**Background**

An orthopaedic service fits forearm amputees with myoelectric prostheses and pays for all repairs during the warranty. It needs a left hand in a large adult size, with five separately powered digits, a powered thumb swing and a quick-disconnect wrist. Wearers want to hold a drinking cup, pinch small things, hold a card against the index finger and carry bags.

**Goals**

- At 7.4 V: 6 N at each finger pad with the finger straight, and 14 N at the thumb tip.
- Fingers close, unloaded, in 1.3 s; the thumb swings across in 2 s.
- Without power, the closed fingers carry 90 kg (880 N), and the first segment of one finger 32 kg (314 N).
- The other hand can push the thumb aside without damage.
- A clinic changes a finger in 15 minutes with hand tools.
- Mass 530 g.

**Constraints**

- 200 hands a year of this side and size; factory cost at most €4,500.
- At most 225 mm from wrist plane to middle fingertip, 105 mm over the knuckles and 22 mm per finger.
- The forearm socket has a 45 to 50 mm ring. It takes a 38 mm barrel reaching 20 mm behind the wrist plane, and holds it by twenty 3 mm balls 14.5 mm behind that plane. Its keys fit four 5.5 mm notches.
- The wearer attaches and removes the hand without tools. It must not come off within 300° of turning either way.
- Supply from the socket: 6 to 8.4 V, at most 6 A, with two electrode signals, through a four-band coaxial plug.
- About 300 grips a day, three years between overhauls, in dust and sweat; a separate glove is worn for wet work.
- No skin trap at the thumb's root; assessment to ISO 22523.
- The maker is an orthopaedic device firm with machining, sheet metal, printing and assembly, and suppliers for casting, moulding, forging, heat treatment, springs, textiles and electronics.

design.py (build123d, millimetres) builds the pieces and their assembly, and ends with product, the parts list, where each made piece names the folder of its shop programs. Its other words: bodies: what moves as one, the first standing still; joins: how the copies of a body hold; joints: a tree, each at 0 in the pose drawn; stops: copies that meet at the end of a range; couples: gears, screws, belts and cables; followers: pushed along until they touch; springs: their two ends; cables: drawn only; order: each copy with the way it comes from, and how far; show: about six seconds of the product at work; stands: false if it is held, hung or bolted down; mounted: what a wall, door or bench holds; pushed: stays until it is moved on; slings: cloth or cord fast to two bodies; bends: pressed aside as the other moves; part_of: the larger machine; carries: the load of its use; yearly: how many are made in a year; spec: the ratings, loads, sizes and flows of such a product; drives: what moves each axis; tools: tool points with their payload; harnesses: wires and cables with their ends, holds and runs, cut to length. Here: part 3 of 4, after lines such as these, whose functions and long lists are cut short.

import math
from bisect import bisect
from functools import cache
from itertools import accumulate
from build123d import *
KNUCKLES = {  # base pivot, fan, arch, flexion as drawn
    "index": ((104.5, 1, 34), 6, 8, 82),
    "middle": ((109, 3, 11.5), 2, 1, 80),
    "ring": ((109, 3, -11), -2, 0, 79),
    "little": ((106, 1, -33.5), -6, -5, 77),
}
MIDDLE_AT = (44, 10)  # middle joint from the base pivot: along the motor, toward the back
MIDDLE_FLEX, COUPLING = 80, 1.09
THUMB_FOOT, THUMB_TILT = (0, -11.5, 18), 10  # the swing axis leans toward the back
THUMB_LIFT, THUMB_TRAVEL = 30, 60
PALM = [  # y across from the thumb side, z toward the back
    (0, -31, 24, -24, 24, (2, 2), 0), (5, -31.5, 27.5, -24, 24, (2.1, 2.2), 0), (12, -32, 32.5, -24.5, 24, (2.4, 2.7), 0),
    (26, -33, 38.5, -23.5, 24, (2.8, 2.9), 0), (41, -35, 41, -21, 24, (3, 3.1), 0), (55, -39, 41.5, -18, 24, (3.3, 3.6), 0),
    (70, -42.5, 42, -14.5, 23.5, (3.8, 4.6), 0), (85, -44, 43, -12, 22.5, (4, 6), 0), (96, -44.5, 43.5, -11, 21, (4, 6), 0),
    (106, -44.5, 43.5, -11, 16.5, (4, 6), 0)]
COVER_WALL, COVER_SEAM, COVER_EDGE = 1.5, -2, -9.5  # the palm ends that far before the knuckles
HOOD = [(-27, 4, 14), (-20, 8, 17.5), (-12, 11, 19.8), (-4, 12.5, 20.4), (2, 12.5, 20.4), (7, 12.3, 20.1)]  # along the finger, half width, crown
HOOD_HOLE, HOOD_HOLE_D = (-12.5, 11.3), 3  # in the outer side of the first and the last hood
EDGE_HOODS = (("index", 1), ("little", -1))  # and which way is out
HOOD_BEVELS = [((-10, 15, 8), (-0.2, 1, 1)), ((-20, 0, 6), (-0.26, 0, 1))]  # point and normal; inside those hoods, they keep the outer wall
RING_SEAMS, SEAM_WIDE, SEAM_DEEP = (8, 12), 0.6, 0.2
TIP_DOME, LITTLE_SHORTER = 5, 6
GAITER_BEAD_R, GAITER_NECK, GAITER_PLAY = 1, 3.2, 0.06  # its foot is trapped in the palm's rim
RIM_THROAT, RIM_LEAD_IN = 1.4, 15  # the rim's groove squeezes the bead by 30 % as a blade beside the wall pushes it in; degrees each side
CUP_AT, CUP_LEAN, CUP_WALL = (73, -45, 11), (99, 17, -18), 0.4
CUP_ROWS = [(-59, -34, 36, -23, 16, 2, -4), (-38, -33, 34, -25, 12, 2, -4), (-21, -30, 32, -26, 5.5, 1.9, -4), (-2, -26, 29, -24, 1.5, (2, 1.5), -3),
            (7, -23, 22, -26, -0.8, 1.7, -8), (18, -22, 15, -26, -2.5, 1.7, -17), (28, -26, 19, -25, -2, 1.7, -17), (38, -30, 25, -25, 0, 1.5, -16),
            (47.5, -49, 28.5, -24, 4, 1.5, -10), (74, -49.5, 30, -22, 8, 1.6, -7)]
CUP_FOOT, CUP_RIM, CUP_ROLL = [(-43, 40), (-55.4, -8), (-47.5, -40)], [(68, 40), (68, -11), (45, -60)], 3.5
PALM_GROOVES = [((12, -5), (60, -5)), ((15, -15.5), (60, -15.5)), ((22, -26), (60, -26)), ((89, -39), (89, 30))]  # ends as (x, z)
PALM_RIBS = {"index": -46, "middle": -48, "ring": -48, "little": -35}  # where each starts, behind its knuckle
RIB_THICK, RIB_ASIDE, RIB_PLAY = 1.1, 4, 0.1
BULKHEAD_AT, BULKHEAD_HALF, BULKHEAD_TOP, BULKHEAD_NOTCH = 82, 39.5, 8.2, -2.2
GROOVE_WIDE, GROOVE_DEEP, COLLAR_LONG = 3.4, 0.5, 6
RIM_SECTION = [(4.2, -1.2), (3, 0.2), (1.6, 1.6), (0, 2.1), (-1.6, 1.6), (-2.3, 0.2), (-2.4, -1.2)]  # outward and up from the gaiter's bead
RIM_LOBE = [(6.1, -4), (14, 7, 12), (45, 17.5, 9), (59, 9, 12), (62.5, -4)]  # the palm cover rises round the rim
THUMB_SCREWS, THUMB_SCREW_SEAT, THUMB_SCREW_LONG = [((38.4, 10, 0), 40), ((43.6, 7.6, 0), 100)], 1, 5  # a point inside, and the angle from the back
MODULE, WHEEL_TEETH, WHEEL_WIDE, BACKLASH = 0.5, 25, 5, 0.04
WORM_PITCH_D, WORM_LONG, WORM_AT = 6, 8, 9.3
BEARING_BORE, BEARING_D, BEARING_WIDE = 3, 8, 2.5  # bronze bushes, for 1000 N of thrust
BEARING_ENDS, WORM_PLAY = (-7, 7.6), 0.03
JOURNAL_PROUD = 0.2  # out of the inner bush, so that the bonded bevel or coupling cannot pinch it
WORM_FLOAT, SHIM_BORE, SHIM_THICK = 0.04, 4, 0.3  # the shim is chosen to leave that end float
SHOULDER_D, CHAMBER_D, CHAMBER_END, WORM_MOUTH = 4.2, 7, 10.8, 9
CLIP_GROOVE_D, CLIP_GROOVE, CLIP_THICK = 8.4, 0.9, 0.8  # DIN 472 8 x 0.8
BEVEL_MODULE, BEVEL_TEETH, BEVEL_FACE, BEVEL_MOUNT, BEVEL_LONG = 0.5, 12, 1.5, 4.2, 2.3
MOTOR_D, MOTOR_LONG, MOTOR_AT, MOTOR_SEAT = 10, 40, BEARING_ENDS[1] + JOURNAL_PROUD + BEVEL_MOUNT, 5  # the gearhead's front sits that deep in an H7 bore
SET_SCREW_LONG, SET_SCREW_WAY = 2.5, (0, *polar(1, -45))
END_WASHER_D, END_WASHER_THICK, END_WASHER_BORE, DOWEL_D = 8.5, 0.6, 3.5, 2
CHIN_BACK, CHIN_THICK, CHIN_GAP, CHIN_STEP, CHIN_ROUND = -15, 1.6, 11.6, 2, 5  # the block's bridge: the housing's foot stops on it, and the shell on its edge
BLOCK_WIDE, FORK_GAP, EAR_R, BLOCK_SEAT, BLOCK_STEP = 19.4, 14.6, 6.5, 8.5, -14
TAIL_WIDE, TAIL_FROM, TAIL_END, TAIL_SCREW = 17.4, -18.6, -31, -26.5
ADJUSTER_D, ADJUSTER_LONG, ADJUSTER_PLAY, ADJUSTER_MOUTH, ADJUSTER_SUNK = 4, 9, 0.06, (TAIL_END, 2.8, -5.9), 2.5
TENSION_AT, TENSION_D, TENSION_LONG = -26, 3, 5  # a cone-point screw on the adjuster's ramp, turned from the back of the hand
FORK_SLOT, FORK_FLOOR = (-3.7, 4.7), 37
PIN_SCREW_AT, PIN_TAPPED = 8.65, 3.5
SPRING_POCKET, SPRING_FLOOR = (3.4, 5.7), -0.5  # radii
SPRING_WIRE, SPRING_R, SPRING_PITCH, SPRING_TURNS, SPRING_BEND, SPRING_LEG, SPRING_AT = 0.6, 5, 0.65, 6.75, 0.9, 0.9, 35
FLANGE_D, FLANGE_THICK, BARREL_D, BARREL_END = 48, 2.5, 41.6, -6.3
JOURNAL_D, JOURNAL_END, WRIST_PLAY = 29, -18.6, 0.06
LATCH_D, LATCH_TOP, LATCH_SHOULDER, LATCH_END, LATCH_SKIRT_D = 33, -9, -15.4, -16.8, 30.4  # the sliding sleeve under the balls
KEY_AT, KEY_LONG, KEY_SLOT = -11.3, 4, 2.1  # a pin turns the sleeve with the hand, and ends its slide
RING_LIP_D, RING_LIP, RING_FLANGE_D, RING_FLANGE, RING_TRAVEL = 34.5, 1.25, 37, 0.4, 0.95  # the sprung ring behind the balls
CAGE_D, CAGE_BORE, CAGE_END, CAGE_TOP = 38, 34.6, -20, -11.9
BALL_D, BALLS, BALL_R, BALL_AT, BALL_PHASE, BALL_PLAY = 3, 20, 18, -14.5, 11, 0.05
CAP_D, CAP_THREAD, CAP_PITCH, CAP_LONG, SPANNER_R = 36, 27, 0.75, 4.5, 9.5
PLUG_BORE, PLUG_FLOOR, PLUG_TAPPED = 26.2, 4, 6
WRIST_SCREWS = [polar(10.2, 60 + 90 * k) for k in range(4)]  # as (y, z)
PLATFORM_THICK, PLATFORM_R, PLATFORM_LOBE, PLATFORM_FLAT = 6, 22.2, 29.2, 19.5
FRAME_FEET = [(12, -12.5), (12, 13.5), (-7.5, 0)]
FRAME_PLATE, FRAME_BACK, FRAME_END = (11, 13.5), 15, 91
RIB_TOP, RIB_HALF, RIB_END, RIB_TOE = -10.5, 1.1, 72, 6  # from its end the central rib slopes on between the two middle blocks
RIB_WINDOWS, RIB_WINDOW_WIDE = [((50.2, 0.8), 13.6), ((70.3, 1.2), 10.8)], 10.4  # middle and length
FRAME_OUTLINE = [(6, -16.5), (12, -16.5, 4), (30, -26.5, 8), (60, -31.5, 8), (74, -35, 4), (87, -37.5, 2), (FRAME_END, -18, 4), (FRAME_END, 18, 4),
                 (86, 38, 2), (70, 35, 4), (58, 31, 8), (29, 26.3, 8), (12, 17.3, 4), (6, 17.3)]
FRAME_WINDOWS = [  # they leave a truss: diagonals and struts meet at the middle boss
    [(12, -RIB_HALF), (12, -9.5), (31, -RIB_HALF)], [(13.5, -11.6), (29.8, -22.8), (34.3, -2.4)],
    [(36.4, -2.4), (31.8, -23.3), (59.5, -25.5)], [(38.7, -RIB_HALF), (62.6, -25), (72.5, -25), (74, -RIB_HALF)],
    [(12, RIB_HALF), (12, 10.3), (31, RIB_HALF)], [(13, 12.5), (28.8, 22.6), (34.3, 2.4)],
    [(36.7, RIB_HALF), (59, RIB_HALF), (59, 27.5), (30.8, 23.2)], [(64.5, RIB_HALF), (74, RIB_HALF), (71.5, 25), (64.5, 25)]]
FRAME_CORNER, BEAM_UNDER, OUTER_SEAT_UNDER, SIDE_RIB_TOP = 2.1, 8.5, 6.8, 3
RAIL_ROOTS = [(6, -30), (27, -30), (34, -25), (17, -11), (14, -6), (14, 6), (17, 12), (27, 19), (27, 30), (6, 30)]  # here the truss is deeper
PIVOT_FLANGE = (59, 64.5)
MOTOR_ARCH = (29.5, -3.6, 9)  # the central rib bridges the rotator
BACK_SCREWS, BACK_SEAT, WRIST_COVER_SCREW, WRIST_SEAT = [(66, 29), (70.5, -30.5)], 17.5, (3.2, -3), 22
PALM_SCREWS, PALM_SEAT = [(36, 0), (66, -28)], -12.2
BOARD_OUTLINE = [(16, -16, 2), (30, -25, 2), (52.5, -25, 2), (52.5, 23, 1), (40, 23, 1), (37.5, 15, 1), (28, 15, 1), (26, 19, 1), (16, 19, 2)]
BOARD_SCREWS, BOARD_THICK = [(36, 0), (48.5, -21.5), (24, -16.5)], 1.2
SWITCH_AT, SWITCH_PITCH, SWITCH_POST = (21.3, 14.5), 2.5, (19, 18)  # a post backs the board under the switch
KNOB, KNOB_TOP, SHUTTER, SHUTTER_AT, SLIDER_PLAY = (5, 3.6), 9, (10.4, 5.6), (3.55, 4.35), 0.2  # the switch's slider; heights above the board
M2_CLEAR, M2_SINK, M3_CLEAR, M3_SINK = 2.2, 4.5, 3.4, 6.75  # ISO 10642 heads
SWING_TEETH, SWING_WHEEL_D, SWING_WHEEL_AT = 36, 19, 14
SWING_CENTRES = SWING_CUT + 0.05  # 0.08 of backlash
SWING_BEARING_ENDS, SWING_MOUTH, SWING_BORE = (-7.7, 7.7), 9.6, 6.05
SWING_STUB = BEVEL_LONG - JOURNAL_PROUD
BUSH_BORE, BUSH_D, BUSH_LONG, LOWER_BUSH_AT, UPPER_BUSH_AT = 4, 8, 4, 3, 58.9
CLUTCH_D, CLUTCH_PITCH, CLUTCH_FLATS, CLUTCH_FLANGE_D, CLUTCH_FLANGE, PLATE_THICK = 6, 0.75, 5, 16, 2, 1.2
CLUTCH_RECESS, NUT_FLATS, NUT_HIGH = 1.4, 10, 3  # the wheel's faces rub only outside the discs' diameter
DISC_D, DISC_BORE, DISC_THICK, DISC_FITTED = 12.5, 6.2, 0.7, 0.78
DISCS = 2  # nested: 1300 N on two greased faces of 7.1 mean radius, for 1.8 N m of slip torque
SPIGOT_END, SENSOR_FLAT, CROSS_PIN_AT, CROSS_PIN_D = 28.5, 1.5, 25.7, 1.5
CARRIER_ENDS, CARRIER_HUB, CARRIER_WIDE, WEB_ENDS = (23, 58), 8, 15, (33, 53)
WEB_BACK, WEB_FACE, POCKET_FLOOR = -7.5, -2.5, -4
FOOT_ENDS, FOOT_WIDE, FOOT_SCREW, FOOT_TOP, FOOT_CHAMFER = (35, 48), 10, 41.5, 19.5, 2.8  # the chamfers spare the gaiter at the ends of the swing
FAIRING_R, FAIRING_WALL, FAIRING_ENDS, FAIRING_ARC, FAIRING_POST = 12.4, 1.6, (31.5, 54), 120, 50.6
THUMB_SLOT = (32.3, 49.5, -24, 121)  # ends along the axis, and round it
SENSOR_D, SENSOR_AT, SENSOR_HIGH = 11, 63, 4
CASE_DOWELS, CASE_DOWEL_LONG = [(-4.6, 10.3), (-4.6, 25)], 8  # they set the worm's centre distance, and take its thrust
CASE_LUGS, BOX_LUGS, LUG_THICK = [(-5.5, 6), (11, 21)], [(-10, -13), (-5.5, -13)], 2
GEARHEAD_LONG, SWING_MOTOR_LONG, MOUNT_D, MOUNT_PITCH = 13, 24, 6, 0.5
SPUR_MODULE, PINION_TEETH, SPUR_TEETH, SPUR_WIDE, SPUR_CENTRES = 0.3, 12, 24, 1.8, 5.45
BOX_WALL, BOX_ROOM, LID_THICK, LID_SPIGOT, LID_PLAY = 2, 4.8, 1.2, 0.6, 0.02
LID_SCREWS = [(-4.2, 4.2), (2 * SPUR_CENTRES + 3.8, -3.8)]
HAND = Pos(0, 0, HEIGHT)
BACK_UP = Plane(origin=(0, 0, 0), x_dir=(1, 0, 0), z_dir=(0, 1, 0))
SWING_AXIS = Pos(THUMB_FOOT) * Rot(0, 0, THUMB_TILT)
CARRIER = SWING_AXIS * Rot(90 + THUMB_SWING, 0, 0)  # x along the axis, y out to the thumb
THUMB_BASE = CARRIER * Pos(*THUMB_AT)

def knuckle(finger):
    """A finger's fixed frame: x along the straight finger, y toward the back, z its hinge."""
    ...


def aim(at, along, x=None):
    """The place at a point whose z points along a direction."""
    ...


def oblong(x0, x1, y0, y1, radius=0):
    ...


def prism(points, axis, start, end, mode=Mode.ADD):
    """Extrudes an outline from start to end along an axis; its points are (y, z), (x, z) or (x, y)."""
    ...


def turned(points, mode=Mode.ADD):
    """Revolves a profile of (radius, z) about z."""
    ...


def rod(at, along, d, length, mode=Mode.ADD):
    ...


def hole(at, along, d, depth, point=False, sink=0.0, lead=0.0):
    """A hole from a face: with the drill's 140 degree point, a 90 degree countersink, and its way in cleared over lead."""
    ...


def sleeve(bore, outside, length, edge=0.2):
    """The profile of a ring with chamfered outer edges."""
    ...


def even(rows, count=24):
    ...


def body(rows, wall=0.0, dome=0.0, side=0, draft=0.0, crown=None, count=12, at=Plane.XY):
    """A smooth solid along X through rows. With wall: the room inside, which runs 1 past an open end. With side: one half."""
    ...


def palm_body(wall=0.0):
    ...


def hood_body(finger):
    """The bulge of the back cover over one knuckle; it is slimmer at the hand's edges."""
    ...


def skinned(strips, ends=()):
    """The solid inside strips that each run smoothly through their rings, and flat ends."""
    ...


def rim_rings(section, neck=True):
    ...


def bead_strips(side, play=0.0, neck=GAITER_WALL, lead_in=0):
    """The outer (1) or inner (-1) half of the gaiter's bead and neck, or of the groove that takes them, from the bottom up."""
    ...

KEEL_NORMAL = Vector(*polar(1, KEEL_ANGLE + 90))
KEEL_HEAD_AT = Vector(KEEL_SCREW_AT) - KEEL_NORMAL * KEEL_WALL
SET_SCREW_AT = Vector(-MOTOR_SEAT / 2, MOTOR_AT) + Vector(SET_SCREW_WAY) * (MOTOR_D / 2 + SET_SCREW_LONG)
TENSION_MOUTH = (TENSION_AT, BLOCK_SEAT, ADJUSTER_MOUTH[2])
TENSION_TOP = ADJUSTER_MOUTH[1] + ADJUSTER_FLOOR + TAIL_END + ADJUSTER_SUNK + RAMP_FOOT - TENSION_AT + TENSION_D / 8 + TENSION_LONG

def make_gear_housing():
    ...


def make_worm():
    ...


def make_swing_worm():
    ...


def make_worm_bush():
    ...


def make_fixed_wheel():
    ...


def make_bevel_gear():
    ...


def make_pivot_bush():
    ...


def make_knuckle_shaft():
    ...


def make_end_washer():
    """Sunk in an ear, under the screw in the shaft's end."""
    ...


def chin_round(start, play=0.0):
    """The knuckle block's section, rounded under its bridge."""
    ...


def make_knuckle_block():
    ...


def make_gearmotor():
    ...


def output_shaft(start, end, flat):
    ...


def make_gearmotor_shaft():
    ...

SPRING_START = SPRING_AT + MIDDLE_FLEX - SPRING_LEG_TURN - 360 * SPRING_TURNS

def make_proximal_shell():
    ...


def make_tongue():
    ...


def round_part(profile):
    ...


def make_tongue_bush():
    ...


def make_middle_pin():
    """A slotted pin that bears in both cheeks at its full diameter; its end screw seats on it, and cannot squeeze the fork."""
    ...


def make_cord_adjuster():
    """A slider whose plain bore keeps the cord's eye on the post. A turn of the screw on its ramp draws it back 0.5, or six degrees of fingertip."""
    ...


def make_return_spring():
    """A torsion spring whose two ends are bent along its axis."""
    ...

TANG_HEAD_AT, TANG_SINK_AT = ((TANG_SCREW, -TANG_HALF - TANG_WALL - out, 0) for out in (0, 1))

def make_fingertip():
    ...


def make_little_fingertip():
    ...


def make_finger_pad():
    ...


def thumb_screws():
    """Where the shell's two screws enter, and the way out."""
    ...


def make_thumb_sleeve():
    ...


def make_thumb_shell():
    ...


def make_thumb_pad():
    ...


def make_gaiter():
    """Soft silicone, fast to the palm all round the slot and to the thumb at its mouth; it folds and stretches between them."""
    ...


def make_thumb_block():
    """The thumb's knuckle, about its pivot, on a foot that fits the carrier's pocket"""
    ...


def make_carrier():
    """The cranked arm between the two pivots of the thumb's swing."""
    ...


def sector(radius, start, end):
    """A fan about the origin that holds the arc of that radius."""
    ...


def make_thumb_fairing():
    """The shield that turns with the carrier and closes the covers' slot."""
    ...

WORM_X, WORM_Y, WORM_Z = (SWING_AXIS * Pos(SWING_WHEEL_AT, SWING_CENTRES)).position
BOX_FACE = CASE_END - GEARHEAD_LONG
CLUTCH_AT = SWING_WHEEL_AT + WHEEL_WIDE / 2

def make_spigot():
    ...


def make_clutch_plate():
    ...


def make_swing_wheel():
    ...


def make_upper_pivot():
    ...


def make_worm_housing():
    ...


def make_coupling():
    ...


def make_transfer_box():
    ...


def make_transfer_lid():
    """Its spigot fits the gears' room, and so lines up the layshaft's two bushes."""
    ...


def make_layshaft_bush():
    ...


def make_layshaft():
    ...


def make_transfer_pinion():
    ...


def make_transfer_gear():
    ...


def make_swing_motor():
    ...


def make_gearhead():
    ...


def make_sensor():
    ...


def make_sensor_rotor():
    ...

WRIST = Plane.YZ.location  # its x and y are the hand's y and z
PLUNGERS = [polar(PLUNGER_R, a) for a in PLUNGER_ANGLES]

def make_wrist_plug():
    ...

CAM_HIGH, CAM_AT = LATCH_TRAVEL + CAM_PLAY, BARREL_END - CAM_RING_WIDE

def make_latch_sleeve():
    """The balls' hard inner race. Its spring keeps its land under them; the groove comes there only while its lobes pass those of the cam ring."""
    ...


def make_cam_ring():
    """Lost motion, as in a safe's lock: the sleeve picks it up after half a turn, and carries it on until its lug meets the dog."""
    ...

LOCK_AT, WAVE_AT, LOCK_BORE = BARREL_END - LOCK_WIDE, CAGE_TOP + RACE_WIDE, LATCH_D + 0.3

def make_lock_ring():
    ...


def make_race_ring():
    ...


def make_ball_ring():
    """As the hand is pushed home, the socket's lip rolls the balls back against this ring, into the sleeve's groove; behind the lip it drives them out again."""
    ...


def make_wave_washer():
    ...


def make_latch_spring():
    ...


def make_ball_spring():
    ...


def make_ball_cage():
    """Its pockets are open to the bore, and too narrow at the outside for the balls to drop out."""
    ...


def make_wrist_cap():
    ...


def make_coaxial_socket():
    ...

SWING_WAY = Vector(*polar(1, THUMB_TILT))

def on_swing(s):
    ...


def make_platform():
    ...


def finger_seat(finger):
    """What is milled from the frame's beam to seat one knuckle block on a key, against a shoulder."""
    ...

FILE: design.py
def frame_blank():
    """The palm frame before its seats and holes."""
    low, high = FRAME_PLATE
    root, cross, z, end = PLATFORM_THICK, PIVOT_FLANGE[0] - FRAME_CORNER, THUMB_FOOT[2], FRAME_END + 1
    with BuildPart() as part:
        prism(oblong(root, end, -40, 40), "Y", low, high)
        prism(oblong(root, 14, -20, 20), "Y", low, FRAME_BACK)  # foot
        prism(RAIL_ROOTS, "Y", MOTOR_ARCH[2], low)
        prism([(cross, 40), (cross, 0), (66, 0), (66, -40), (end, -40), (end, 40)], "Y", BEAM_UNDER, low)  # knuckle beam and cross member
        for start, way in ((66, -1), (70.5, 1)):  # the outer fingers sit lower
            prism(oblong(start, end, way * 26, way * 40), "Y", OUTER_SEAT_UNDER, low)
        prism([(66.5, -40), (66.5, -22), (70, -22), (70, 22), (63, 26), (63, 40), (end, 40), (end, -40)], "Y", high, FRAME_BACK)
        prism(FRAME_OUTLINE, "Y", 0, FRAME_BACK, Mode.INTERSECT)
        for window in FRAME_WINDOWS:
            prism([(*p, FRAME_CORNER) for p in window], "Y", 0, FRAME_BACK, Mode.SUBTRACT)
        prism([(root, RIB_TOP), (RIB_END, RIB_TOP), (FRAME_END, RIB_TOE), (FRAME_END, low), (root, low)], "Z", -RIB_HALF, RIB_HALF)  # central rib
        prism([(root, -2.8), (13, -2.8), (18, -RIB_HALF), (18, RIB_HALF), (13, 2.8), (root, 2.8)], "Y", RIB_TOP, high)
        prism([(31, -25.5), (66, -29), (66, -27.4), (31, -23.9)], "Y", SIDE_RIB_TOP, low)  # rib on the little finger's side
        prism(oblong(*PIVOT_FLANGE, z - 7, z + 7, 1), "Y", -8, low)  # flange for the thumb's upper pivot
        for x, z in PALM_SCREWS:
            prism([(x - 5, z), (x, z - 3.1, 2.5), (x + 5, z, 1), (x, z + 3.1, 2.5)], "Y", RIB_TOP, high)
        for x, z in BOARD_SCREWS:
            prism(oblong(x - 2.5, x + 2.5, z - (5 if z else 2.5), z + 2.5, 2.4), "Y", low, FRAME_BACK)
        rod((SWITCH_POST[0], high, SWITCH_POST[1]), (0, 1, 0), 2, FRAME_BACK - high)
    return part.part


def make_palm_frame():
    with BuildPart() as part:
        add(frame_blank())
        prism(oblong(*MOTOR_ARCH[1:], -4, 4), "X", 0, MOTOR_ARCH[0], Mode.SUBTRACT)
        with BuildSketch():
            for middle, long in RIB_WINDOWS:
                with Locations(middle):
                    SlotOverall(long, RIB_WINDOW_WIDE)
        extrude(amount=2 * RIB_HALF, both=True, mode=Mode.SUBTRACT)
        add([finger_seat(finger) for finger in KNUCKLES], mode=Mode.SUBTRACT)
        for place in tension_ways():
            hole(place.position, place.z_axis.direction, TENSION_D + 0.2, 7)
        for finger in KNUCKLES:
            place = finger_screw(finger)
            hole((place * Pos(0, 0, 1.5)).position, -place.z_axis.direction, M3_CLEAR, 9.5, sink=M3_SINK + 3)
        hole(on_swing(SENSOR_AT), SWING_WAY, SENSOR_D + 0.2, 6)
        hole(on_swing(SENSOR_AT), -SWING_WAY, BUSH_D, 6)
        for at in FRAME_FEET:
            hole((PLATFORM_THICK, *at), (1, 0, 0), 3, 6.5)
        for x, z in BACK_SCREWS:
            hole((x, FRAME_BACK, z), (0, -1, 0), 2.5, 6)
        for x, z in PALM_SCREWS:
            hole((x, RIB_TOP, z), (0, 1, 0), 2.5, 6)
        for x, z in BOARD_SCREWS:
            hole((x, FRAME_BACK, z), (0, -1, 0), 2, 5.5)
    return part.part


def tension_ways():
    """Where a key reaches the cords' screws through the frame; the little finger's lies beside it."""
    return [knuckle(finger) * aim(TENSION_MOUTH, (0, 1, 0)) for finger in KNUCKLES if finger != "little"]


def finger_screw(finger):
    """The head of the screw that holds a finger, just under the frame's back."""
    seat = knuckle(finger) * Pos(TAIL_SCREW, BLOCK_SEAT, 0)
    return seat * Pos(0, FRAME_BACK - 0.4 - seat.position.Y, 0) * Rot(-90, 0, 0)


BOARD = Pos(0, FRAME_BACK, 0) * BACK_UP.location  # its y is the hand's -z


def make_control_board():
    with BuildPart() as part:
        prism([(x, -z, r) for x, z, r in BOARD_OUTLINE], "Z", 0, BOARD_THICK)
        with Locations(*[(x, -z) for x, z in BOARD_SCREWS]):
            Hole(M2_CLEAR / 2)
        with Locations((SWITCH_AT[0], -SWITCH_AT[1])), GridLocations(SWITCH_PITCH, 0, 3, 1):
            Hole(0.45)
    return part.part


# ======== Covers

def thumb_slot():
    start, end, first, last = THUMB_SLOT
    return SWING_AXIS * Rot(90, 0, 0) * prism(sector(18, first, last), "X", start, end, Mode.PRIVATE)


def knuckle_cuts(points, half=13.5):
    return [knuckle(finger) * prism(points, "Z", -half, half, Mode.PRIVATE) for finger in KNUCKLES]


def seam_strip(side, start, end, outer, inner):
    """A strip in (x, z) inside the hand's edge, on the thumb's side (1) or the other (2)."""
    edge = [(r[0], -r[side]) for r in even(PALM, 40) if start < r[0] < end]
    return [(x, z - math.copysign(outer, z)) for x, z in edge] + [(x, z - math.copysign(inner, z)) for x, z in reversed(edge)]


@cache
def collar_seam():
    """The line round the wrist, across both covers."""
    with BuildPart() as part:
        prism(oblong(-30, 30, -40, 40), "X", COLLAR_LONG - 0.2, COLLAR_LONG - 0.2 + SEAM_WIDE)
        add(palm_body(GROOVE_DEEP), mode=Mode.SUBTRACT)
    return part.part


def palm_side():
    """All that lies on the palm cover's side of the seam."""
    with BuildPart() as part:
        prism(oblong(-5, 120, -60, 60), "Y", -40, COVER_SEAM)
        prism(RIM_LOBE, "Z", 0, 60)
    return part.part


def palm_ribs():
    """The wall that closes the palm under the knuckles, and the ribs that carry its skin on the blocks and the frame"""
    half = RIB_THICK / 2
    with BuildPart() as part:
        prism(oblong(BULKHEAD_AT, BULKHEAD_AT + RIB_THICK, -50, 50), "Y", -25, COVER_SEAM)
        prism(oblong(BULKHEAD_AT, BULKHEAD_AT + RIB_THICK, -BULKHEAD_HALF, BULKHEAD_HALF), "Y", COVER_SEAM, BULKHEAD_TOP)
        prism(oblong(RIB_END, FRAME_END, -RIB_HALF - 0.6, RIB_HALF + 0.6), "Y", BULKHEAD_NOTCH, 20, Mode.SUBTRACT)
        add(knuckle_cuts(oblong(TAIL_END, 0, -RIB_PLAY, 20), TAIL_WIDE / 2 + 0.3) + knuckle_cuts(oblong(TAIL_END, 0, -0.9, 20), 2), mode=Mode.SUBTRACT)
        for finger, start in PALM_RIBS.items():
            rib = [(start, -25), (start, -18), (TAIL_END, -RIB_PLAY), (TAIL_FROM - 3, -RIB_PLAY), (CHIN_BACK - 2.5, 1 - WORM_MOUTH), (COVER_EDGE, 1 - WORM_MOUTH), (COVER_EDGE, -25)]
            add(knuckle(finger) * prism(rib, "Z", RIB_ASIDE - half, RIB_ASIDE + half, Mode.PRIVATE))
        prism(oblong(PALM_SCREWS[0][0], RIB_END, -half, half), "Y", -25, RIB_TOP - RIB_PLAY)
    return part.part


def make_palm_cover():
    with BuildPart() as room:
        add(palm_body(COVER_WALL))
        for x, z in PALM_SCREWS:
            rod((x, RIB_TOP, z), (0, -1, 0), 7.6, 20, Mode.SUBTRACT)
    with BuildPart() as grooves:
        with BuildSketch(Plane.XZ.offset(5)):
            for a, b in PALM_GROOVES:
                SlotCenterPoint((Vector(a) + Vector(b)) / 2, a, GROOVE_WIDE)
        extrude(amount=25)
        add(palm_body(GROOVE_DEEP), mode=Mode.SUBTRACT)
    ridge = rim_rings(RIM_SECTION, neck=False)
    outer, inner = (bead_strips(side, GAITER_PLAY, RIM_THROAT, RIM_LEAD_IN) for side in (1, -1))
    with BuildPart() as part:
        add(palm_body() & palm_side())
        add([grooves.part, collar_seam()], mode=Mode.SUBTRACT)
        add(room.part, mode=Mode.SUBTRACT)
        add(palm_ribs() & palm_body(COVER_WALL - GROOVE_DEEP))
        add([knuckle(finger) * chin_round(CHIN_BACK - 1.3, RIB_PLAY) for finger in KNUCKLES], mode=Mode.SUBTRACT)
        add([thumb_slot(), *knuckle_cuts(oblong(COVER_EDGE, 20, -20, 10)), *knuckle_cuts(oblong(BLOCK_STEP - 0.3, 20, -7, 10))], mode=Mode.SUBTRACT)
        add(CARRIER * skinned([ridge, [ridge[0], ridge[-1]]]))
        add(CARRIER * skinned([*outer, *inner, [outer[-1][-1], inner[-1][-1]]]), mode=Mode.SUBTRACT)
        for stretch in ((2, 14, 72), (1, 62, 72)):  # lips under the back cover's rim
            prism(seam_strip(*stretch, 0.9, 3), "Y", COVER_SEAM - 2, COVER_SEAM - 0.2)
            prism(seam_strip(*stretch, 2, 3), "Y", COVER_SEAM - 0.2, COVER_SEAM + 2)
        for x, z in PALM_SCREWS:
            hole((x, PALM_SEAT, z), (0, -1, 0), 5.2, 15)
            hole((x, PALM_SEAT, z), (0, 1, 0), 2.8, 3)
    return part.part


def centred(long, wide, about=(0, 0), radius=0.0):
    return oblong(about[0] - long / 2, about[0] + long / 2, about[1] - wide / 2, about[1] + wide / 2, radius)


def make_switch_slider():
    """A ribbed knob on the switch's lever; its flange closes the cover's slot from inside"""
    with BuildPart() as part:
        prism(centred(*SHUTTER, radius=1), "Z", *SHUTTER_AT)
        prism(centred(*KNOB, radius=1), "Z", SHUTTER_AT[1], KNOB_TOP)
        fillet(part.edges().group_by(Axis.Z)[-1], 0.4)
        for x in (-1.3, 0, 1.3):
            rod((x, -KNOB[1], KNOB_TOP), (0, 1, 0), 0.6, 2 * KNOB[1], Mode.SUBTRACT)
        prism(centred(SLIDE_SWITCH_LEVER_X + 0.1, SLIDE_SWITCH_LEVER_Y + 0.1), "Z", 0, SLIDE_SWITCH_H + SLIDE_SWITCH_LEVER, Mode.SUBTRACT)
    return part.part


def make_back_cover():
    wrist, slide = (*WRIST_COVER_SCREW, WRIST_SEAT), FRAME_BACK + BOARD_THICK + SHUTTER_AT[1] + SLIDER_PLAY
    track = lambda size, play: centred(size[0] + SLIDE_SWITCH_TRAVEL + 2 * play, size[1] + 2 * play, SWITCH_AT, 1 + play)
    with BuildPart() as room:
        add(palm_body(COVER_WALL).split(Plane.YZ.offset(94), Keep.BOTTOM))
        for x, z in BACK_SCREWS:
            rod((x, FRAME_BACK, z), (0, 1, 0), 7.6, 10, Mode.SUBTRACT)
        prism(oblong(-2, PLATFORM_THICK + 0.5, -16, 16), "Y", PLATFORM_FLAT, 25, Mode.SUBTRACT)
        prism(track(SHUTTER, 1.2), "Y", slide - 0.8, 25, Mode.SUBTRACT)  # seat of the switch's slider
    with BuildPart() as tunnel:  # for gear housing and shell, as the finger straightens
        prism([(0, -10.2), (18.9, -10.2, 7), (18.9, 10.2, 7), (0, 10.2)], "X", -19, 9)
        prism([(-18.9, 0), (9, 0), (9, 20), (-4, 20), (-18.9, 12)], "Z", -12, 12, Mode.INTERSECT)
        prism([(-20, -6), (-4, -11), (10, -11), (10, 11), (-4, 11), (-20, 6)], "Y", -1, 21, Mode.INTERSECT)
    tunnels = dict.fromkeys(KNUCKLES, tunnel.part)
    for finger, out in EDGE_HOODS:
        for bevel in HOOD_BEVELS:
            at, normal = ((x, y, out * z) for x, y, z in bevel)
            tunnels[finger] = tunnels[finger].split(Plane(origin=at, z_dir=normal), Keep.BOTTOM)
    step, eaves, end = BLOCK_STEP - 0.3, BLOCK_SEAT + 0.3, HOOD[-1][0] - 0.2
    open_end = knuckle_cuts([(step, -20), (20, -20), (20, 25), (end, 25), (end, eaves, 5), (step, eaves)]) + knuckle_cuts(oblong(-17, -10, -20, eaves - 0.1))[1:3]
    with BuildPart() as part:
        add(palm_body() - palm_side())
        add(collar_seam(), mode=Mode.SUBTRACT)
        add([hood_body(finger) for finger in KNUCKLES])
        add(room.part, mode=Mode.SUBTRACT)
        add([*open_end, *(knuckle(finger) * tunnels[finger] for finger in KNUCKLES)], mode=Mode.SUBTRACT)
        for finger, out in EDGE_HOODS:
            add(knuckle(finger) * Solid.make_cylinder(HOOD_HOLE_D / 2, 16, Plane((*HOOD_HOLE, 0), z_dir=(0, 0, out))), mode=Mode.SUBTRACT)
        for x, z, seat in (wrist, *((x, z, BACK_SEAT) for x, z in BACK_SCREWS)):
            hole((x, seat, z), (0, 1, 0), 5, 8)
            hole((x, seat, z), (0, -1, 0), 2.8, 5)
        prism(track(SHUTTER, SLIDER_PLAY), "Y", 18, slide, Mode.SUBTRACT)
        prism(track(KNOB, SLIDER_PLAY), "Y", 18, 26, Mode.SUBTRACT)
    return part.part


def make_paper_cup():
    def between(low, high):
        with BuildSketch() as sketch:
            with BuildLine():
                for k, arc in ((0, low), (2, high)):
                    ThreePointArc(*arc)
                    Line(low[k], high[k])
            make_face()
        return extrude(sketch.sketch, 40, both=True)

    wall, rim = between(CUP_FOOT, CUP_RIM), between([(x - CUP_ROLL, y) for x, y in CUP_RIM], CUP_RIM)
    with BuildPart() as part:
        add(body(CUP_ROWS) & wall)
        add(body(CUP_ROWS, -1) & rim)
        add(body(CUP_ROWS, CUP_WALL).split(Plane.YZ.offset(CUP_FOOT[0][0] + 2), Keep.TOP), mode=Mode.SUBTRACT)
        add(body(CUP_ROWS, CUP_WALL).split(Plane.YZ.offset(CUP_FOOT[0][0] + 2 - CUP_WALL), Keep.BOTTOM), mode=Mode.SUBTRACT)
    return part.part


# ======== Standard parts

def make_screw(kind, d, length, tip=0.76):
    """ISO 4762, 7380, 10642, 4026 or 4027, or a pan-head tapping screw."""
    r = d / 2
    head = {"cap": [(r, 0), (0.94 * d, 0), (0.94 * d, d, 0.2), (0, d)],
            "button": [(r, 0), (0.94 * d, 0), (0.94 * d, 0.1 * d), (0.7 * d, 0.42 * d), (0.4 * d, 0.56 * d), (0, 0.56 * d)],
            "sunk": [(r, -0.62 * d), (1.12 * d, 0), (0, 0)], "set": [(r, 0), (0, 0)]}[kind]
    with BuildPart() as part:
        turned([(0, -length), (tip * r, -length), (r, (1 - tip) * r - length), *head])
        with BuildSketch(Plane.XY.offset(head[-1][1])):
            RegularPolygon((0.22 if kind == "set" else 0.32) * d, 6, major_radius=False)
        extrude(amount=-0.45 * d, mode=Mode.SUBTRACT)
    return part.part


def make_thin_nut():
    with BuildPart() as part:
        with BuildSketch():
            RegularPolygon(NUT_FLATS / 2, 6, major_radius=False)
            Circle(CLUTCH_D / 2, mode=Mode.SUBTRACT)
        extrude(amount=NUT_HIGH)
    return part.part


def make_circlip():
    r = CLIP_GROOVE_D / 2
    with BuildPart() as part:
        with BuildSketch():
            Circle(r)
            with Locations((0, -0.2)):
                Circle(r - 0.9, mode=Mode.SUBTRACT)
            with Locations((-2.2, -2.1), (2.2, -2.1)):
                Circle(0.85)
                Circle(0.5, mode=Mode.SUBTRACT)
            Rectangle(2.4, 2 * r, align=(Align.CENTER, Align.MAX), mode=Mode.SUBTRACT)
        extrude(amount=CLIP_THICK)
    return part.part


def make_disc_spring():
    """DIN 2093 A 12.5, drawn loaded; it is 1 high when free."""
    return round_part([(DISC_D / 2, 0), (DISC_D / 2, DISC_THICK), (DISC_BORE / 2, DISC_FITTED), (DISC_BORE / 2, DISC_FITTED - DISC_THICK)])


BALL_PLUNGER_D = 3  # thread, M
BALL_PLUNGER_L = 7  # body length, without the nose
BALL_PLUNGER_NOSE = 1.5  # ball diameter
BALL_PLUNGER_S = 0.4  # stroke; the nose stands out as far
BALL_PLUNGER_SLOT = 0.4  # screwdriver slot's width; 0 with a hexagon socket
BALL_PLUNGER_HEX = 0  # hexagon socket across flats; 0 with a slot
BALL_PLUNGER_DEEP = 0.5  # depth of the slot or socket


def make_ball_plunger_body():
    r = BALL_PLUNGER_NOSE / 2
    lip = 0.12 * r
    mouth = math.sqrt(r * r - max(0, r - BALL_PLUNGER_S - lip) ** 2) + 0.02
    with BuildPart() as body:
        with Locations((0, 0, -BALL_PLUNGER_L / 2)):
            Cylinder(BALL_PLUNGER_D / 2, BALL_PLUNGER_L)
        chamfer(body.edges().filter_by(GeomType.CIRCLE), 0.08 * BALL_PLUNGER_D)
        with Locations((0, 0, -lip / 2)):
            Cylinder(mouth, lip, mode=Mode.SUBTRACT)  # rolled in, keeps the ball
        with Locations((0, 0, -lip - 0.3 * BALL_PLUNGER_L)):
            Cylinder(r + 0.05, 0.6 * BALL_PLUNGER_L, mode=Mode.SUBTRACT)  # room for the spring
        if BALL_PLUNGER_SLOT:
            with Locations((0, 0, BALL_PLUNGER_DEEP / 2 - BALL_PLUNGER_L)):
                Box(2 * BALL_PLUNGER_D, BALL_PLUNGER_SLOT, BALL_PLUNGER_DEEP, mode=Mode.SUBTRACT)
        else:
            with BuildSketch(Plane.XY.offset(-BALL_PLUNGER_L)):
                RegularPolygon(BALL_PLUNGER_HEX / 2, 6, major_radius=False)
            extrude(amount=BALL_PLUNGER_DEEP, mode=Mode.SUBTRACT)
    return body.part


def make_ball_plunger_ball():
    with BuildPart() as ball:
        with Locations((0, 0, BALL_PLUNGER_S - BALL_PLUNGER_NOSE / 2)):
            Sphere(BALL_PLUNGER_NOSE / 2)
    return ball.part


def make_wrist_ball():
    with BuildPart() as part:
        Sphere(BALL_D / 2)
    return part.part


SLIDE_SWITCH_L = 8.5  # body length along the travel
SLIDE_SWITCH_W = 3.7  # body width
SLIDE_SWITCH_H = 3.5  # body height, along the lever
SLIDE_SWITCH_TURN = 0  # 0: lever up from the board, 90: lever level with the board
SLIDE_SWITCH_MID = 1.75  # height of the body's middle above the board
SLIDE_SWITCH_LEVER = 3  # how far the lever stands out
SLIDE_SWITCH_LEVER_X = 2  # lever size along the travel
SLIDE_SWITCH_LEVER_Y = 1.5  # lever size across
SLIDE_SWITCH_TRAVEL = 2  # travel from one position to the next
SLIDE_SWITCH_WAYS = 2  # positions
SLIDE_SWITCH_PINS = [[-2.5, 0], [0, 0], [2.5, 0]]  # pins' places on the board, x and y
SLIDE_SWITCH_PEGS = []  # x of the frame's solder legs, if it has them
SLIDE_SWITCH_PIN = 0.6  # pin width


def make_slide_switch_body():
    run = SLIDE_SWITCH_TRAVEL * (SLIDE_SWITCH_WAYS - 1)
    with BuildPart() as body:
        with Locations(Location((0, 0, SLIDE_SWITCH_MID), (SLIDE_SWITCH_TURN, 0, 0))):
            Box(SLIDE_SWITCH_L - 0.4, SLIDE_SWITCH_W - 0.4, SLIDE_SWITCH_H)  # base
            with Locations((0, 0, 0.4)):
                Box(SLIDE_SWITCH_L, SLIDE_SWITCH_W, SLIDE_SWITCH_H - 0.8)  # steel frame folded round it
            with Locations((0, 0, SLIDE_SWITCH_H / 2)):
                Box(SLIDE_SWITCH_LEVER_X + run + 0.2, SLIDE_SWITCH_LEVER_Y + 0.2, 2, mode=Mode.SUBTRACT)
        with Locations(*[(x, y, -1.2) for x, y in SLIDE_SWITCH_PINS]):
            Box(SLIDE_SWITCH_PIN, 0.4, 4)
        for x in SLIDE_SWITCH_PEGS:
            with Locations((x, 0, -1)):
                Box(0.3, 1.1, 4)
    return body.part


def make_slide_switch_lever():
    with BuildPart() as lever:  # drawn at the -x end of its travel
        with Locations(Location((-SLIDE_SWITCH_TRAVEL * (SLIDE_SWITCH_WAYS - 1) / 2, 0, SLIDE_SWITCH_MID), (SLIDE_SWITCH_TURN, 0, 0))):
            with Locations((0, 0, SLIDE_SWITCH_H / 2 - 0.95)):
                Box(SLIDE_SWITCH_LEVER_X, SLIDE_SWITCH_LEVER_Y, SLIDE_SWITCH_LEVER + 0.95, align=(Align.CENTER, Align.CENTER, Align.MIN))
    return lever.part


# ======== Places of the copies

FINGERS = list(KNUCKLES)
DIGITS = [*FINGERS, "thumb"]
FLEX = {finger: KNUCKLES[finger][3] for finger in FINGERS} | {"thumb": -THUMB_LIFT}
FIXED = {finger: HAND * knuckle(finger) for finger in FINGERS} | {"thumb": HAND * THUMB_BASE}
LINK = {digit: FIXED[digit] * Rot(0, 0, -FLEX[digit]) for digit in DIGITS}
TIP = {finger: LINK[finger] * Pos(*MIDDLE_AT) * Rot(0, 0, -MIDDLE_FLEX) for finger in FINGERS}
ADJUSTER = {finger: FIXED[finger] * aim(ADJUSTER_MOUTH, (1, 0, 0), (0, 0, -1)) * Pos(0, 0, ADJUSTER_SUNK) for finger in FINGERS}
KNUCKLE_SIDES = [FIXED[digit] * Rot(turn, 0, 0) for digit in DIGITS for turn in (180, 0)]
MESHED = {digit: WHEEL_TEETH * FLEX[digit] + 180 for digit in DIGITS} | {"swing": 0}  # each worm's turn as drawn
WORM_BORE = {digit: LINK[digit] * aim((-WORM_AT, 0, 0), (0, 1, 0), (1, 0, 0)) for digit in DIGITS}
WORM_BORE["swing"] = HAND * SWING_AXIS * aim((SWING_WHEEL_AT, SWING_CENTRES, 0), (0, 0, -1), (0, -1, 0))
WORM = {name: place * Rot(0, 0, MESHED[name]) for name, place in WORM_BORE.items()}
SPAN = {digit: BEARING_ENDS for digit in DIGITS} | {"swing": SWING_BEARING_ENDS}
MOTOR = {digit: LINK[digit] * aim((-MOTOR_SEAT, MOTOR_AT, 0), (-1, 0, 0), (0, -1, 0)) for digit in DIGITS}
SHAFT = {digit: MOTOR[digit] * Rot(0, 0, 180 / BEVEL_TEETH - MESHED[digit]) for digit in DIGITS}
ARM = HAND * CARRIER
CUP = HAND * Pos(CUP_AT) * Rot(*CUP_LEAN) * Rot(0, 0, 90)
ROTATOR = HAND * Pos(WORM_X, WORM_Y, 0)
PLUG = HAND * WRIST
BALL_SEATS = [PLUG * Rot(0, 0, 360 * k / BALLS - BALL_PHASE) * Pos(BALL_R, 0, BALL_AT) for k in range(BALLS)]
GEAR_PLANES = [BOX_FACE - BOX_WALL - k * (SPUR_WIDE + 0.2) for k in (1, 2)]
SPUR_TURNS = (0, 180 / PINION_TEETH, 180 / PINION_TEETH * (1 - SPUR_TEETH / PINION_TEETH))  # in mesh
SPUR_AXES = [ROTATOR * Pos(k * SPUR_CENTRES, 0, 0) * Rot(0, 0, turn) for k, turn in enumerate(SPUR_TURNS)]
LID_AT = BOX_FACE - BOX_WALL - BOX_ROOM - LID_THICK
COUPLING_AT = WORM_Z - SWING_BEARING_ENDS[1] - JOURNAL_PROUD - SWING_STUB
SWITCH = HAND * BOARD * Pos(SWITCH_AT[0], -SWITCH_AT[1], BOARD_THICK)


def on_spigot(s):
    return ARM * aim((s, 0, 0), (1, 0, 0), (0, 1, 0))


if __name__ == "__main__":
    housing, worm, wheel, bevel, hub = make_gear_housing(), make_worm(), make_fixed_wheel(), make_bevel_gear(), make_pivot_bush()
    axle, washer, block, motor, shaft, clip = make_knuckle_shaft(), make_end_washer(), make_knuckle_block(), make_gearmotor(), make_gearmotor_shaft(), make_circlip()
    shell, tongue, liner, pivot, spring = make_proximal_shell(), make_tongue(), make_tongue_bush(), make_middle_pin(), make_return_spring()
    tip, pad, pinion, gear, disc, plunger = make_fingertip(), make_finger_pad(), make_transfer_pinion(), make_transfer_gear(), make_disc_spring(), make_ball_plunger_body()
    shim, adjuster, worm_bush, small_bush = round_part(oblong(SHIM_BORE / 2, BEARING_D / 2 - 0.03, 0, SHIM_THICK)), make_cord_adjuster(), make_worm_bush(), make_layshaft_bush()
    dowel, bush, ball, nose = round_part(sleeve(0, DOWEL_D, CASE_DOWEL_LONG)), round_part(sleeve(BUSH_BORE, BUSH_D + 0.03, BUSH_LONG)), make_wrist_ball(), make_ball_plunger_ball()
    grub, m2x4, thumb_screw = make_screw("set", 2, SET_SCREW_LONG), make_screw("sunk", 2, 4), make_screw("button", 1.6, THUMB_SCREW_LONG)
    m2x5, m2x8, m3x8, m3x10 = make_screw("sunk", 2, 5), make_screw("sunk", 2, 8), make_screw("cap", 3, 8), make_screw("sunk", 3, 10)
    cap, small_cap, button = make_screw("cap", 2, 5), make_screw("cap", 1.6, 5), make_screw("button", 2.5, 6)
    m3x12, cone_point = make_screw("sunk", 3, 12), make_screw("set", TENSION_D, TENSION_LONG, 0.25)
    assembly = Compound(children=[
        PLUG * Pos(0, 0, LOCK_AT) * make_lock_ring(),  # Lock ring-1
        PLUG * Pos(0, 0, WAVE_AT) * Rot(0, 0, 45) * make_wave_washer(),  # Wave washer-1
        PLUG * Pos(0, 0, CAGE_TOP) * make_race_ring(),  # Race ring-1
        PLUG * Pos(0, 0, CAGE_TOP + RING_FLANGE) * make_ball_spring(),  # Ball spring-1
        PLUG * Pos(0, 0, CAGE_TOP) * make_ball_ring(),  # Ball ring-1
        PLUG * make_ball_cage(),  # Ball cage-1
        *[seat * ball for seat in BALL_SEATS],  # Wrist ball
        PLUG * make_wrist_plug(),  # Wrist plug-1
        PLUG * Pos(0, 0, CAM_AT) * make_cam_ring(),  # Cam ring-1
        PLUG * make_latch_sleeve(),  # Latch sleeve-1
        PLUG * Pos(0, 0, JOURNAL_END) * make_latch_spring(),  # Latch spring-1

        PLUG * aim((0, LATCH_D / 2 - 0.3, KEY_AT), (0, -1, 0)) * round_part(sleeve(0, DOWEL_D, KEY_LONG)),  # Latch pin-1
        PLUG * make_wrist_cap(),  # Wrist cap-1
        PLUG * make_coaxial_socket(),  # Coaxial socket-1
        *[PLUG * Pos(*at, BARREL_END) * Rot(180, 0, 0) * plunger for at in PLUNGERS],  # Plunger
        *[PLUG * Pos(*at, BARREL_END + 0.07) * Rot(180, 0, 0) * nose for at in PLUNGERS],  # Plunger ball
        *[PLUG * Pos(*at, -PLUG_FLOOR) * Rot(180, 0, 0) * m3x8 for at in WRIST_SCREWS],  # Wrist screw
        HAND * make_platform(),  # Platform-1
        HAND * make_palm_frame(),  # Palm frame-1
        *[PLUG * Pos(*at) * Rot(180, 0, 0) * m3x10 for at in FRAME_FEET],  # Frame screw
        *[FIXED[finger] * block for finger in FINGERS],  # Knuckle block
        FIXED["thumb"] * make_thumb_block(),  # Thumb block-1
        *[HAND * finger_screw(finger) * m3x12 for finger in FINGERS],  # Digit screw
        ARM * aim((FOOT_SCREW, WEB_BACK, 0), (0, -1, 0)) * m3x12,  # Digit screw-5
        *[LINK[digit] * housing for digit in DIGITS],  # Gear housing
        *[MOTOR[digit] * motor for digit in DIGITS],  # Gearmotor
        *[SHAFT[digit] * shaft for digit in DIGITS],  # Gearmotor shaft
        *[LINK[digit] * aim(SET_SCREW_AT, SET_SCREW_WAY) * grub for digit in DIGITS],  # Motor screw
        *[SHAFT[digit] * Pos(0, 0, WORM_AT - MOTOR_SEAT - BEVEL_MOUNT) * bevel for digit in DIGITS],  # Bevel gear
        *[WORM[digit] * Pos(0, 0, BEARING_ENDS[1] + JOURNAL_PROUD) * bevel for digit in DIGITS],  # Bevel gear
        *[WORM[digit] * worm for digit in DIGITS],  # Worm
        WORM["swing"] * make_swing_worm(),  # Swing worm-1
        *[WORM_BORE[name] * Pos(0, 0, z + WORM_FLOAT / 4) * worm_bush for name, (start, end) in SPAN.items() for z in (end - BEARING_WIDE, start)],  # Worm bush
        *[WORM_BORE[name] * Pos(0, 0, start - SHIM_THICK) * shim for name, (start, _) in SPAN.items()],  # Shim
        *[WORM_BORE[name] * Pos(0, 0, start - SHIM_THICK - CLIP_THICK) * Rot(0, 0, 90) * clip for name, (start, _) in SPAN.items()],  # Circlip
        *[FIXED[digit] * wheel for digit in DIGITS],  # Fixed worm wheel
        *[side * hub for side in KNUCKLE_SIDES],  # Pivot bush
        *[FIXED[digit] * axle for digit in DIGITS],  # Knuckle shaft
        *[side * Pos(0, 0, BLOCK_WIDE / 2 - END_WASHER_THICK) * washer for side in KNUCKLE_SIDES],  # End washer
        *[side * Pos(0, 0, BLOCK_WIDE / 2) * m2x5 for side in KNUCKLE_SIDES],  # Shaft screw
        *[LINK[finger] * shell for finger in FINGERS],  # Proximal shell
        *[LINK[digit] * aim(KEEL_HEAD_AT, -KEEL_NORMAL) * m2x8 for digit in DIGITS],  # Shell screw
        *[TIP[finger] * tongue for finger in FINGERS],  # Tongue
        *[TIP[finger] * Pos(0, 0, FORK_SLOT[0] + 0.1) * liner for finger in FINGERS],  # Tongue bush
        *[LINK[finger] * Pos(*MIDDLE_AT) * pivot for finger in FINGERS],  # Middle pin
        *[LINK[finger] * Pos(*MIDDLE_AT, PIN_SCREW_AT) * m2x4 for finger in FINGERS],  # Pin screw
        *[ADJUSTER[finger] * adjuster for finger in FINGERS],  # Cord adjuster
        *[FIXED[finger] * aim(TENSION_MOUTH, (0, 1, 0)) * Pos(0, 0, TENSION_TOP - BLOCK_SEAT) * cone_point for finger in FINGERS],  # Tension screw
        *[TIP[finger] * Pos(0, 0, SPRING_FLOOR + SPRING_WIRE / 2 + 0.03) * Rot(0, 0, SPRING_START) * spring for finger in FINGERS],  # Return spring
        *[TIP[finger] * tip for finger in FINGERS[:3]],  # Fingertip
        TIP["little"] * make_little_fingertip(),  # Little fingertip-1
        *[TIP[finger] * Pos(-LITTLE_SHORTER * (finger == "little"), 0, 0) * pad for finger in FINGERS],  # Finger pad
        *[TIP[finger] * aim(TANG_HEAD_AT, (0, -1, 0)) * m2x8 for finger in FINGERS],  # Tip screw
        LINK["thumb"] * make_thumb_sleeve(),  # Thumb sleeve-1
        LINK["thumb"] * make_thumb_shell(),  # Thumb shell-1
        LINK["thumb"] * make_thumb_pad(),  # Thumb pad-1
        *[LINK["thumb"] * aim(*spot) * Pos(0, 0, -THUMB_SCREW_SEAT) * thumb_screw for spot in thumb_screws()],  # Thumb screw
        ARM * make_gaiter(),  # Gaiter-1
        ARM * make_carrier(),  # Carrier-1
        ARM * make_thumb_fairing(),  # Thumb fairing-1
        ARM * aim((FAIRING_POST, WEB_BACK, 0), (0, -1, 0)) * make_screw("button", 2.2, 9.5),  # Fairing screw-1
        ARM * Pos(CROSS_PIN_AT, 0, -CARRIER_HUB / 2) * round_part(sleeve(0, CROSS_PIN_D, CARRIER_HUB)),  # Cross pin-1
        on_spigot(0) * make_spigot(),  # Spigot-1
        on_spigot(0) * make_upper_pivot(),  # Upper pivot-1
        *[on_spigot(s) * bush for s in (LOWER_BUSH_AT, UPPER_BUSH_AT)],  # Sintered bush
        on_spigot(CARRIER_ENDS[1]) * round_part(sleeve(4.3, 9, 0.8, 0.05)),  # Thrust washer-1
        HAND * SWING_AXIS * aim((SWING_WHEEL_AT, 0, 0), (1, 0, 0), (0, 1, 0)) * make_swing_wheel(),  # Swing worm wheel-1
        on_spigot(CLUTCH_AT) * make_clutch_plate(),  # Clutch plate-1
        *[on_spigot(CLUTCH_AT + PLATE_THICK + k * DISC_THICK) * disc for k in range(DISCS)],  # Disc spring
        on_spigot(CLUTCH_AT + PLATE_THICK + (DISCS - 1) * DISC_THICK + DISC_FITTED) * make_thin_nut(),  # Clutch nut-1
        on_spigot(SENSOR_AT) * make_sensor(),  # Swing sensor-1
        on_spigot(SENSOR_AT) * make_sensor_rotor(),  # Sensor rotor-1
        ROTATOR * make_worm_housing(),  # Worm housing-1
        *[PLUG * Pos(*at) * dowel for at in CASE_DOWELS],  # Housing dowel
        WORM["swing"] * Pos(0, 0, SWING_BEARING_ENDS[1] + JOURNAL_PROUD) * make_coupling(),  # Coupling-1
        ROTATOR * Pos(0, 0, BOX_FACE) * make_gearhead(),  # Gearhead-1
        WORM["swing"] * Pos(0, 0, WORM_Z) * Rot(180, 0, 0) * output_shaft(-2, COUPLING_AT - 0.05, BEVEL_LONG),  # Gearhead output-1
        ROTATOR * Rot(180, 0, 0) * output_shaft(2.2, -GEAR_PLANES[1], SPUR_WIDE),  # Gearhead input-1
        ROTATOR * Pos(0, 0, BOX_FACE) * make_transfer_box(),  # Transfer box-1
        ROTATOR * Pos(0, 0, LID_AT) * make_transfer_lid(),  # Transfer lid-1
        *[ROTATOR * Pos(*at, LID_AT) * Rot(180, 0, 0) * small_cap for at in LID_SCREWS],  # Lid screw
        *[SPUR_AXES[2 - k] * Pos(0, 0, z) * pinion for k, z in enumerate(GEAR_PLANES)],  # Transfer pinion
        *[SPUR_AXES[1 - k] * Pos(0, 0, z) * gear for k, z in enumerate(GEAR_PLANES)],  # Transfer gear
        SPUR_AXES[1] * Pos(0, 0, LID_AT) * make_layshaft(),  # Layshaft-1
        *[ROTATOR * Pos(SPUR_CENTRES, 0, z) * small_bush for z in (BOX_FACE - BOX_WALL, LID_AT)],  # Layshaft bush
        ROTATOR * Pos(2 * SPUR_CENTRES, 0, BOX_FACE) * make_swing_motor(),  # Swing motor-1
        SPUR_AXES[2] * Rot(180, 0, 0) * output_shaft(-BOX_FACE - 6, -GEAR_PLANES[0], SPUR_WIDE),  # Swing motor shaft-1
        *[PLUG * Pos(*at, PLATFORM_THICK + LUG_THICK) * cap for at in CASE_LUGS + BOX_LUGS],  # Rotator screw
        HAND * BOARD * make_control_board(),  # Control board-1
        *[HAND * BOARD * Pos(x, -z, BOARD_THICK) * cap for x, z in BOARD_SCREWS],  # Board screw
        SWITCH * make_slide_switch_body(),  # Switch-1
        SWITCH * make_slide_switch_lever(),  # Switch lever-1
        SWITCH * Pos(-SLIDE_SWITCH_TRAVEL / 2, 0, 0) * make_switch_slider(),  # Switch slider-1
        HAND * make_palm_cover(),  # Palm cover-1
        HAND * make_back_cover(),  # Back cover-1
        *[HAND * aim((x, PALM_SEAT, z), (0, -1, 0)) * button for x, z in PALM_SCREWS],  # Cover screw
        *[HAND * aim((x, BACK_SEAT, z), (0, 1, 0)) * button for x, z in BACK_SCREWS],  # Cover screw
        HAND * aim((WRIST_COVER_SCREW[0], WRIST_SEAT, WRIST_COVER_SCREW[1]), (0, 1, 0)) * button,  # Cover screw-5
        CUP * make_paper_cup(),  # Paper cup-1
    ])


# ======== The product

def point(place, *at):
    return [round(v, 3) for v in (place * Pos(*at)).position]


def way(place, *along):
    return [round(v, 5) for v in (place * Pos(*along)).position - place.position]


def copies(name, *numbers):
    return [f"{name}-{n}" for n in numbers]


def put(names, place, along, travel=30):
    return {"put": [names] if isinstance(names, str) else names, "from": way(place, *along), "travel": travel}


def hinge(name, on, moves, place, axis=(0, 0, 1), **more):
    return {"name": name, "type": "hinge", "on": on, "moves": moves, "at": point(place, 0, 0, 0), "axis": way(place, *axis), **more}


def thread(male, d, pitch, start, end, at=(0, 0)):
    return {"male": male, "d": d, "pitch": pitch, "from": [*at, start], "to": [*at, end]}


def made(folder, material, finish, **more):
    return {"folder": folder, "material": material, "finish": finish, **more}


def unit(name, grams, finish="steel", material="steel", **more):
    return {"bought": name, "grams": grams, "finish": finish, "material": material, **more}


ALLOY, BLACK, NYLON, STAINLESS, BRONZE = "aluminium 7075-T6", "black anodised", "#232323 plastic", "stainless steel 303", "phosphor bronze"
HARD, WAVE_WIRE = "stainless steel 420", "stainless spring steel 17-7PH"
GEARMOTOR = "coreless DC gear motor 10 x 40, 6 V 2.2 W, 19000 rpm, 4.5 mN m stall, planetary gearbox 64:1, output in ball races"
SWING_MOTOR, GEARHEAD = "coreless DC motor 10 x 24, 6 V 1.5 W, 19000 rpm, 3 mN m stall, flatted shaft", "planetary gearbox 10 mm, 16:1, flatted shafts"
SENSOR = "hollow-shaft rotary position sensor 11 mm, 10 kOhm, 3.3 V, with leads"
PLUNGER, SLIDE_SWITCH = "ball plunger M3 x 7, slot, steel, heavy spring, 5 to 7 N", "slide switch SPDT, 8.5 x 3.7, 2 mm travel, lever 3"
PIECES = {
    "Lock ring": made("lock_ring", ALLOY, BLACK),
    "Race ring": made("race_ring", STAINLESS, "stainless steel"),
    "Ball cage": made("ball_cage", ALLOY, BLACK),
    "Latch sleeve": made("latch_sleeve", HARD, "stainless steel"),
    "Wrist plug": made("wrist_plug", ALLOY, "aluminium", threads=[thread(False, CAP_THREAD, CAP_PITCH, JOURNAL_END, JOURNAL_END + PLUG_TAPPED)]),
    "Wrist cap": made("wrist_cap", ALLOY, BLACK, threads=[thread(True, CAP_THREAD, CAP_PITCH, JOURNAL_END + 1.5, JOURNAL_END + CAP_LONG)]),
    "Platform": made("platform", ALLOY, BLACK),
    "Palm frame": made("palm_frame", ALLOY, "aluminium"),
    "Knuckle block": made("knuckle_block", ALLOY, BLACK),
    "Thumb block": made("thumb_block", ALLOY, BLACK),
    "Gear housing": made("gear_housing", ALLOY, BLACK),
    "Bevel gear": made("bevel_gear", HARD, "steel"),
    "Worm": made("worm", HARD, "steel"),
    "Swing worm": made("swing_worm", HARD, "steel"),
    "Fixed worm wheel": made("fixed_wheel", "alloy steel 42CrMo4", "phosphated, dark grey"),  # 550 MPa at the root of two teeth under 32 kg on one finger
    "Worm bush": made("worm_bush", BRONZE, "bronze"),
    "Pivot bush": made("pivot_bush", BRONZE, "bronze"),
    "Knuckle shaft": made("knuckle_shaft", HARD, "stainless steel"),
    "End washer": made("end_washer", ALLOY, BLACK),
    "Cord adjuster": made("cord_adjuster", HARD, "stainless steel"),
    "Middle pin": made("middle_pin", HARD, "stainless steel"),
    "Proximal shell": made("proximal_shell", "PA6-GF30", NYLON),
    "Tongue": made("tongue", ALLOY, BLACK),
    "Tongue bush": made("tongue_bush", BRONZE, "bronze"),
    "Return spring": made("return_spring", "spring steel", "steel", flexible=True),
    "Fingertip": made("fingertip", "PA6-GF30", NYLON),
    "Little fingertip": made("little_fingertip", "PA6-GF30", NYLON),
    "Finger pad": made("finger_pad", "rubber NBR", "black rubber"),
    "Thumb sleeve": made("thumb_sleeve", "PA12", NYLON),
    "Thumb shell": made("thumb_shell", "PA12", NYLON),
    "Thumb pad": made("thumb_pad", "rubber NBR", "black rubber"),
    "Gaiter": made("gaiter", "silicone", "black rubber"),
    "Carrier": made("carrier", ALLOY, "aluminium"),
    "Thumb fairing": made("thumb_fairing", "PA12", NYLON),
    "Spigot": made("spigot", HARD, "stainless steel", threads=[thread(True, CLUTCH_D, CLUTCH_PITCH, CLUTCH_AT + PLATE_THICK + 0.5, CARRIER_ENDS[0])]),
    "Clutch plate": made("clutch_plate", HARD, "stainless steel"),
    "Upper pivot": made("upper_pivot", STAINLESS, "stainless steel"),
    "Swing worm wheel": made("swing_wheel", BRONZE, "bronze"),
    "Worm housing": made("worm_housing", ALLOY, "aluminium"),
    "Coupling": made("coupling", STAINLESS, "stainless steel"),
    "Transfer box": made("transfer_box", ALLOY, "aluminium"),
    "Transfer lid": made("transfer_lid", ALLOY, "aluminium"),
    "Layshaft bush": made("layshaft_bush", BRONZE, "bronze"),
    "Transfer pinion": made("transfer_pinion", STAINLESS, "stainless steel"),
    "Transfer gear": made("transfer_gear", "brass C360", "brass"),
    "Control board": made("control_board", "FR4", "green"),
    "Palm cover": made("palm_cover", "PA12", NYLON),
    "Back cover": made("back_cover", "PA12", NYLON),
    "Switch slider": made("switch_slider", "PA12", NYLON),
    "Cam ring": made("cam_ring", HARD, "stainless steel"),
    "Ball ring": made("ball_ring", STAINLESS, "stainless steel"),
    "Layshaft": made("layshaft", HARD, "stainless steel"),
    "Gearmotor": unit(GEARMOTOR, 17),
    "Gearmotor shaft": unit(GEARMOTOR, 0.1),
    "Swing motor": unit(SWING_MOTOR, 8.5, threads=[thread(True, MOUNT_D, MOUNT_PITCH, 0, -BOX_WALL)]),
    "Swing motor shaft": unit(SWING_MOTOR, 0.25),
    "Gearhead": unit(GEARHEAD, 6, threads=[thread(True, MOUNT_D, MOUNT_PITCH, 0, -BOX_WALL)]),
    "Gearhead input": unit(GEARHEAD, 0.3),
    "Gearhead output": unit(GEARHEAD, 0.25),
    "Swing sensor": unit(SENSOR, 0.6, "black plastic", "PBT-GF30"),
    "Sensor rotor": unit(SENSOR, 0.1, "white plastic", "acetal (POM)"),
    "Plunger": unit(PLUNGER, 0.29, "blackened steel", threads=[thread(True, 3, 0.5, -7, 0)]),
    "Plunger ball": unit(PLUNGER, 0.014),
    "Switch": unit(SLIDE_SWITCH, 0.24, "zinc steel"),
    "Switch lever": unit(SLIDE_SWITCH, 0.04, "black plastic", "acetal (POM)"),
    "Thumb screw": unit("thread-forming screw for plastics 1.6 x 5", 0.12, "blackened steel", threads=[thread(True, 1.6, -0.64, 0, -THUMB_SCREW_LONG)]),
    "Tension screw": unit("set screw with cone point ISO 4027 M3 x 5, 45H", 0.18, "blackened steel", threads=[thread(True, TENSION_D, 0.5, 0, -TENSION_LONG)]),
    "Shaft screw": {"bought": "ISO10642 M2x5", "finish": "stainless steel"},
    "Pin screw": {"bought": "ISO10642 M2x4", "finish": "blackened steel"},
    "Cover screw": {"bought": "ISO7380 M2.5x6", "finish": "stainless steel"},
    "Latch pin": unit("hardened dowel pin ISO 8734 2 x 4", 0.1, material=HARD),
    "Housing dowel": unit("hardened dowel pin ISO 8734 2 x 8", 0.2, material=HARD),
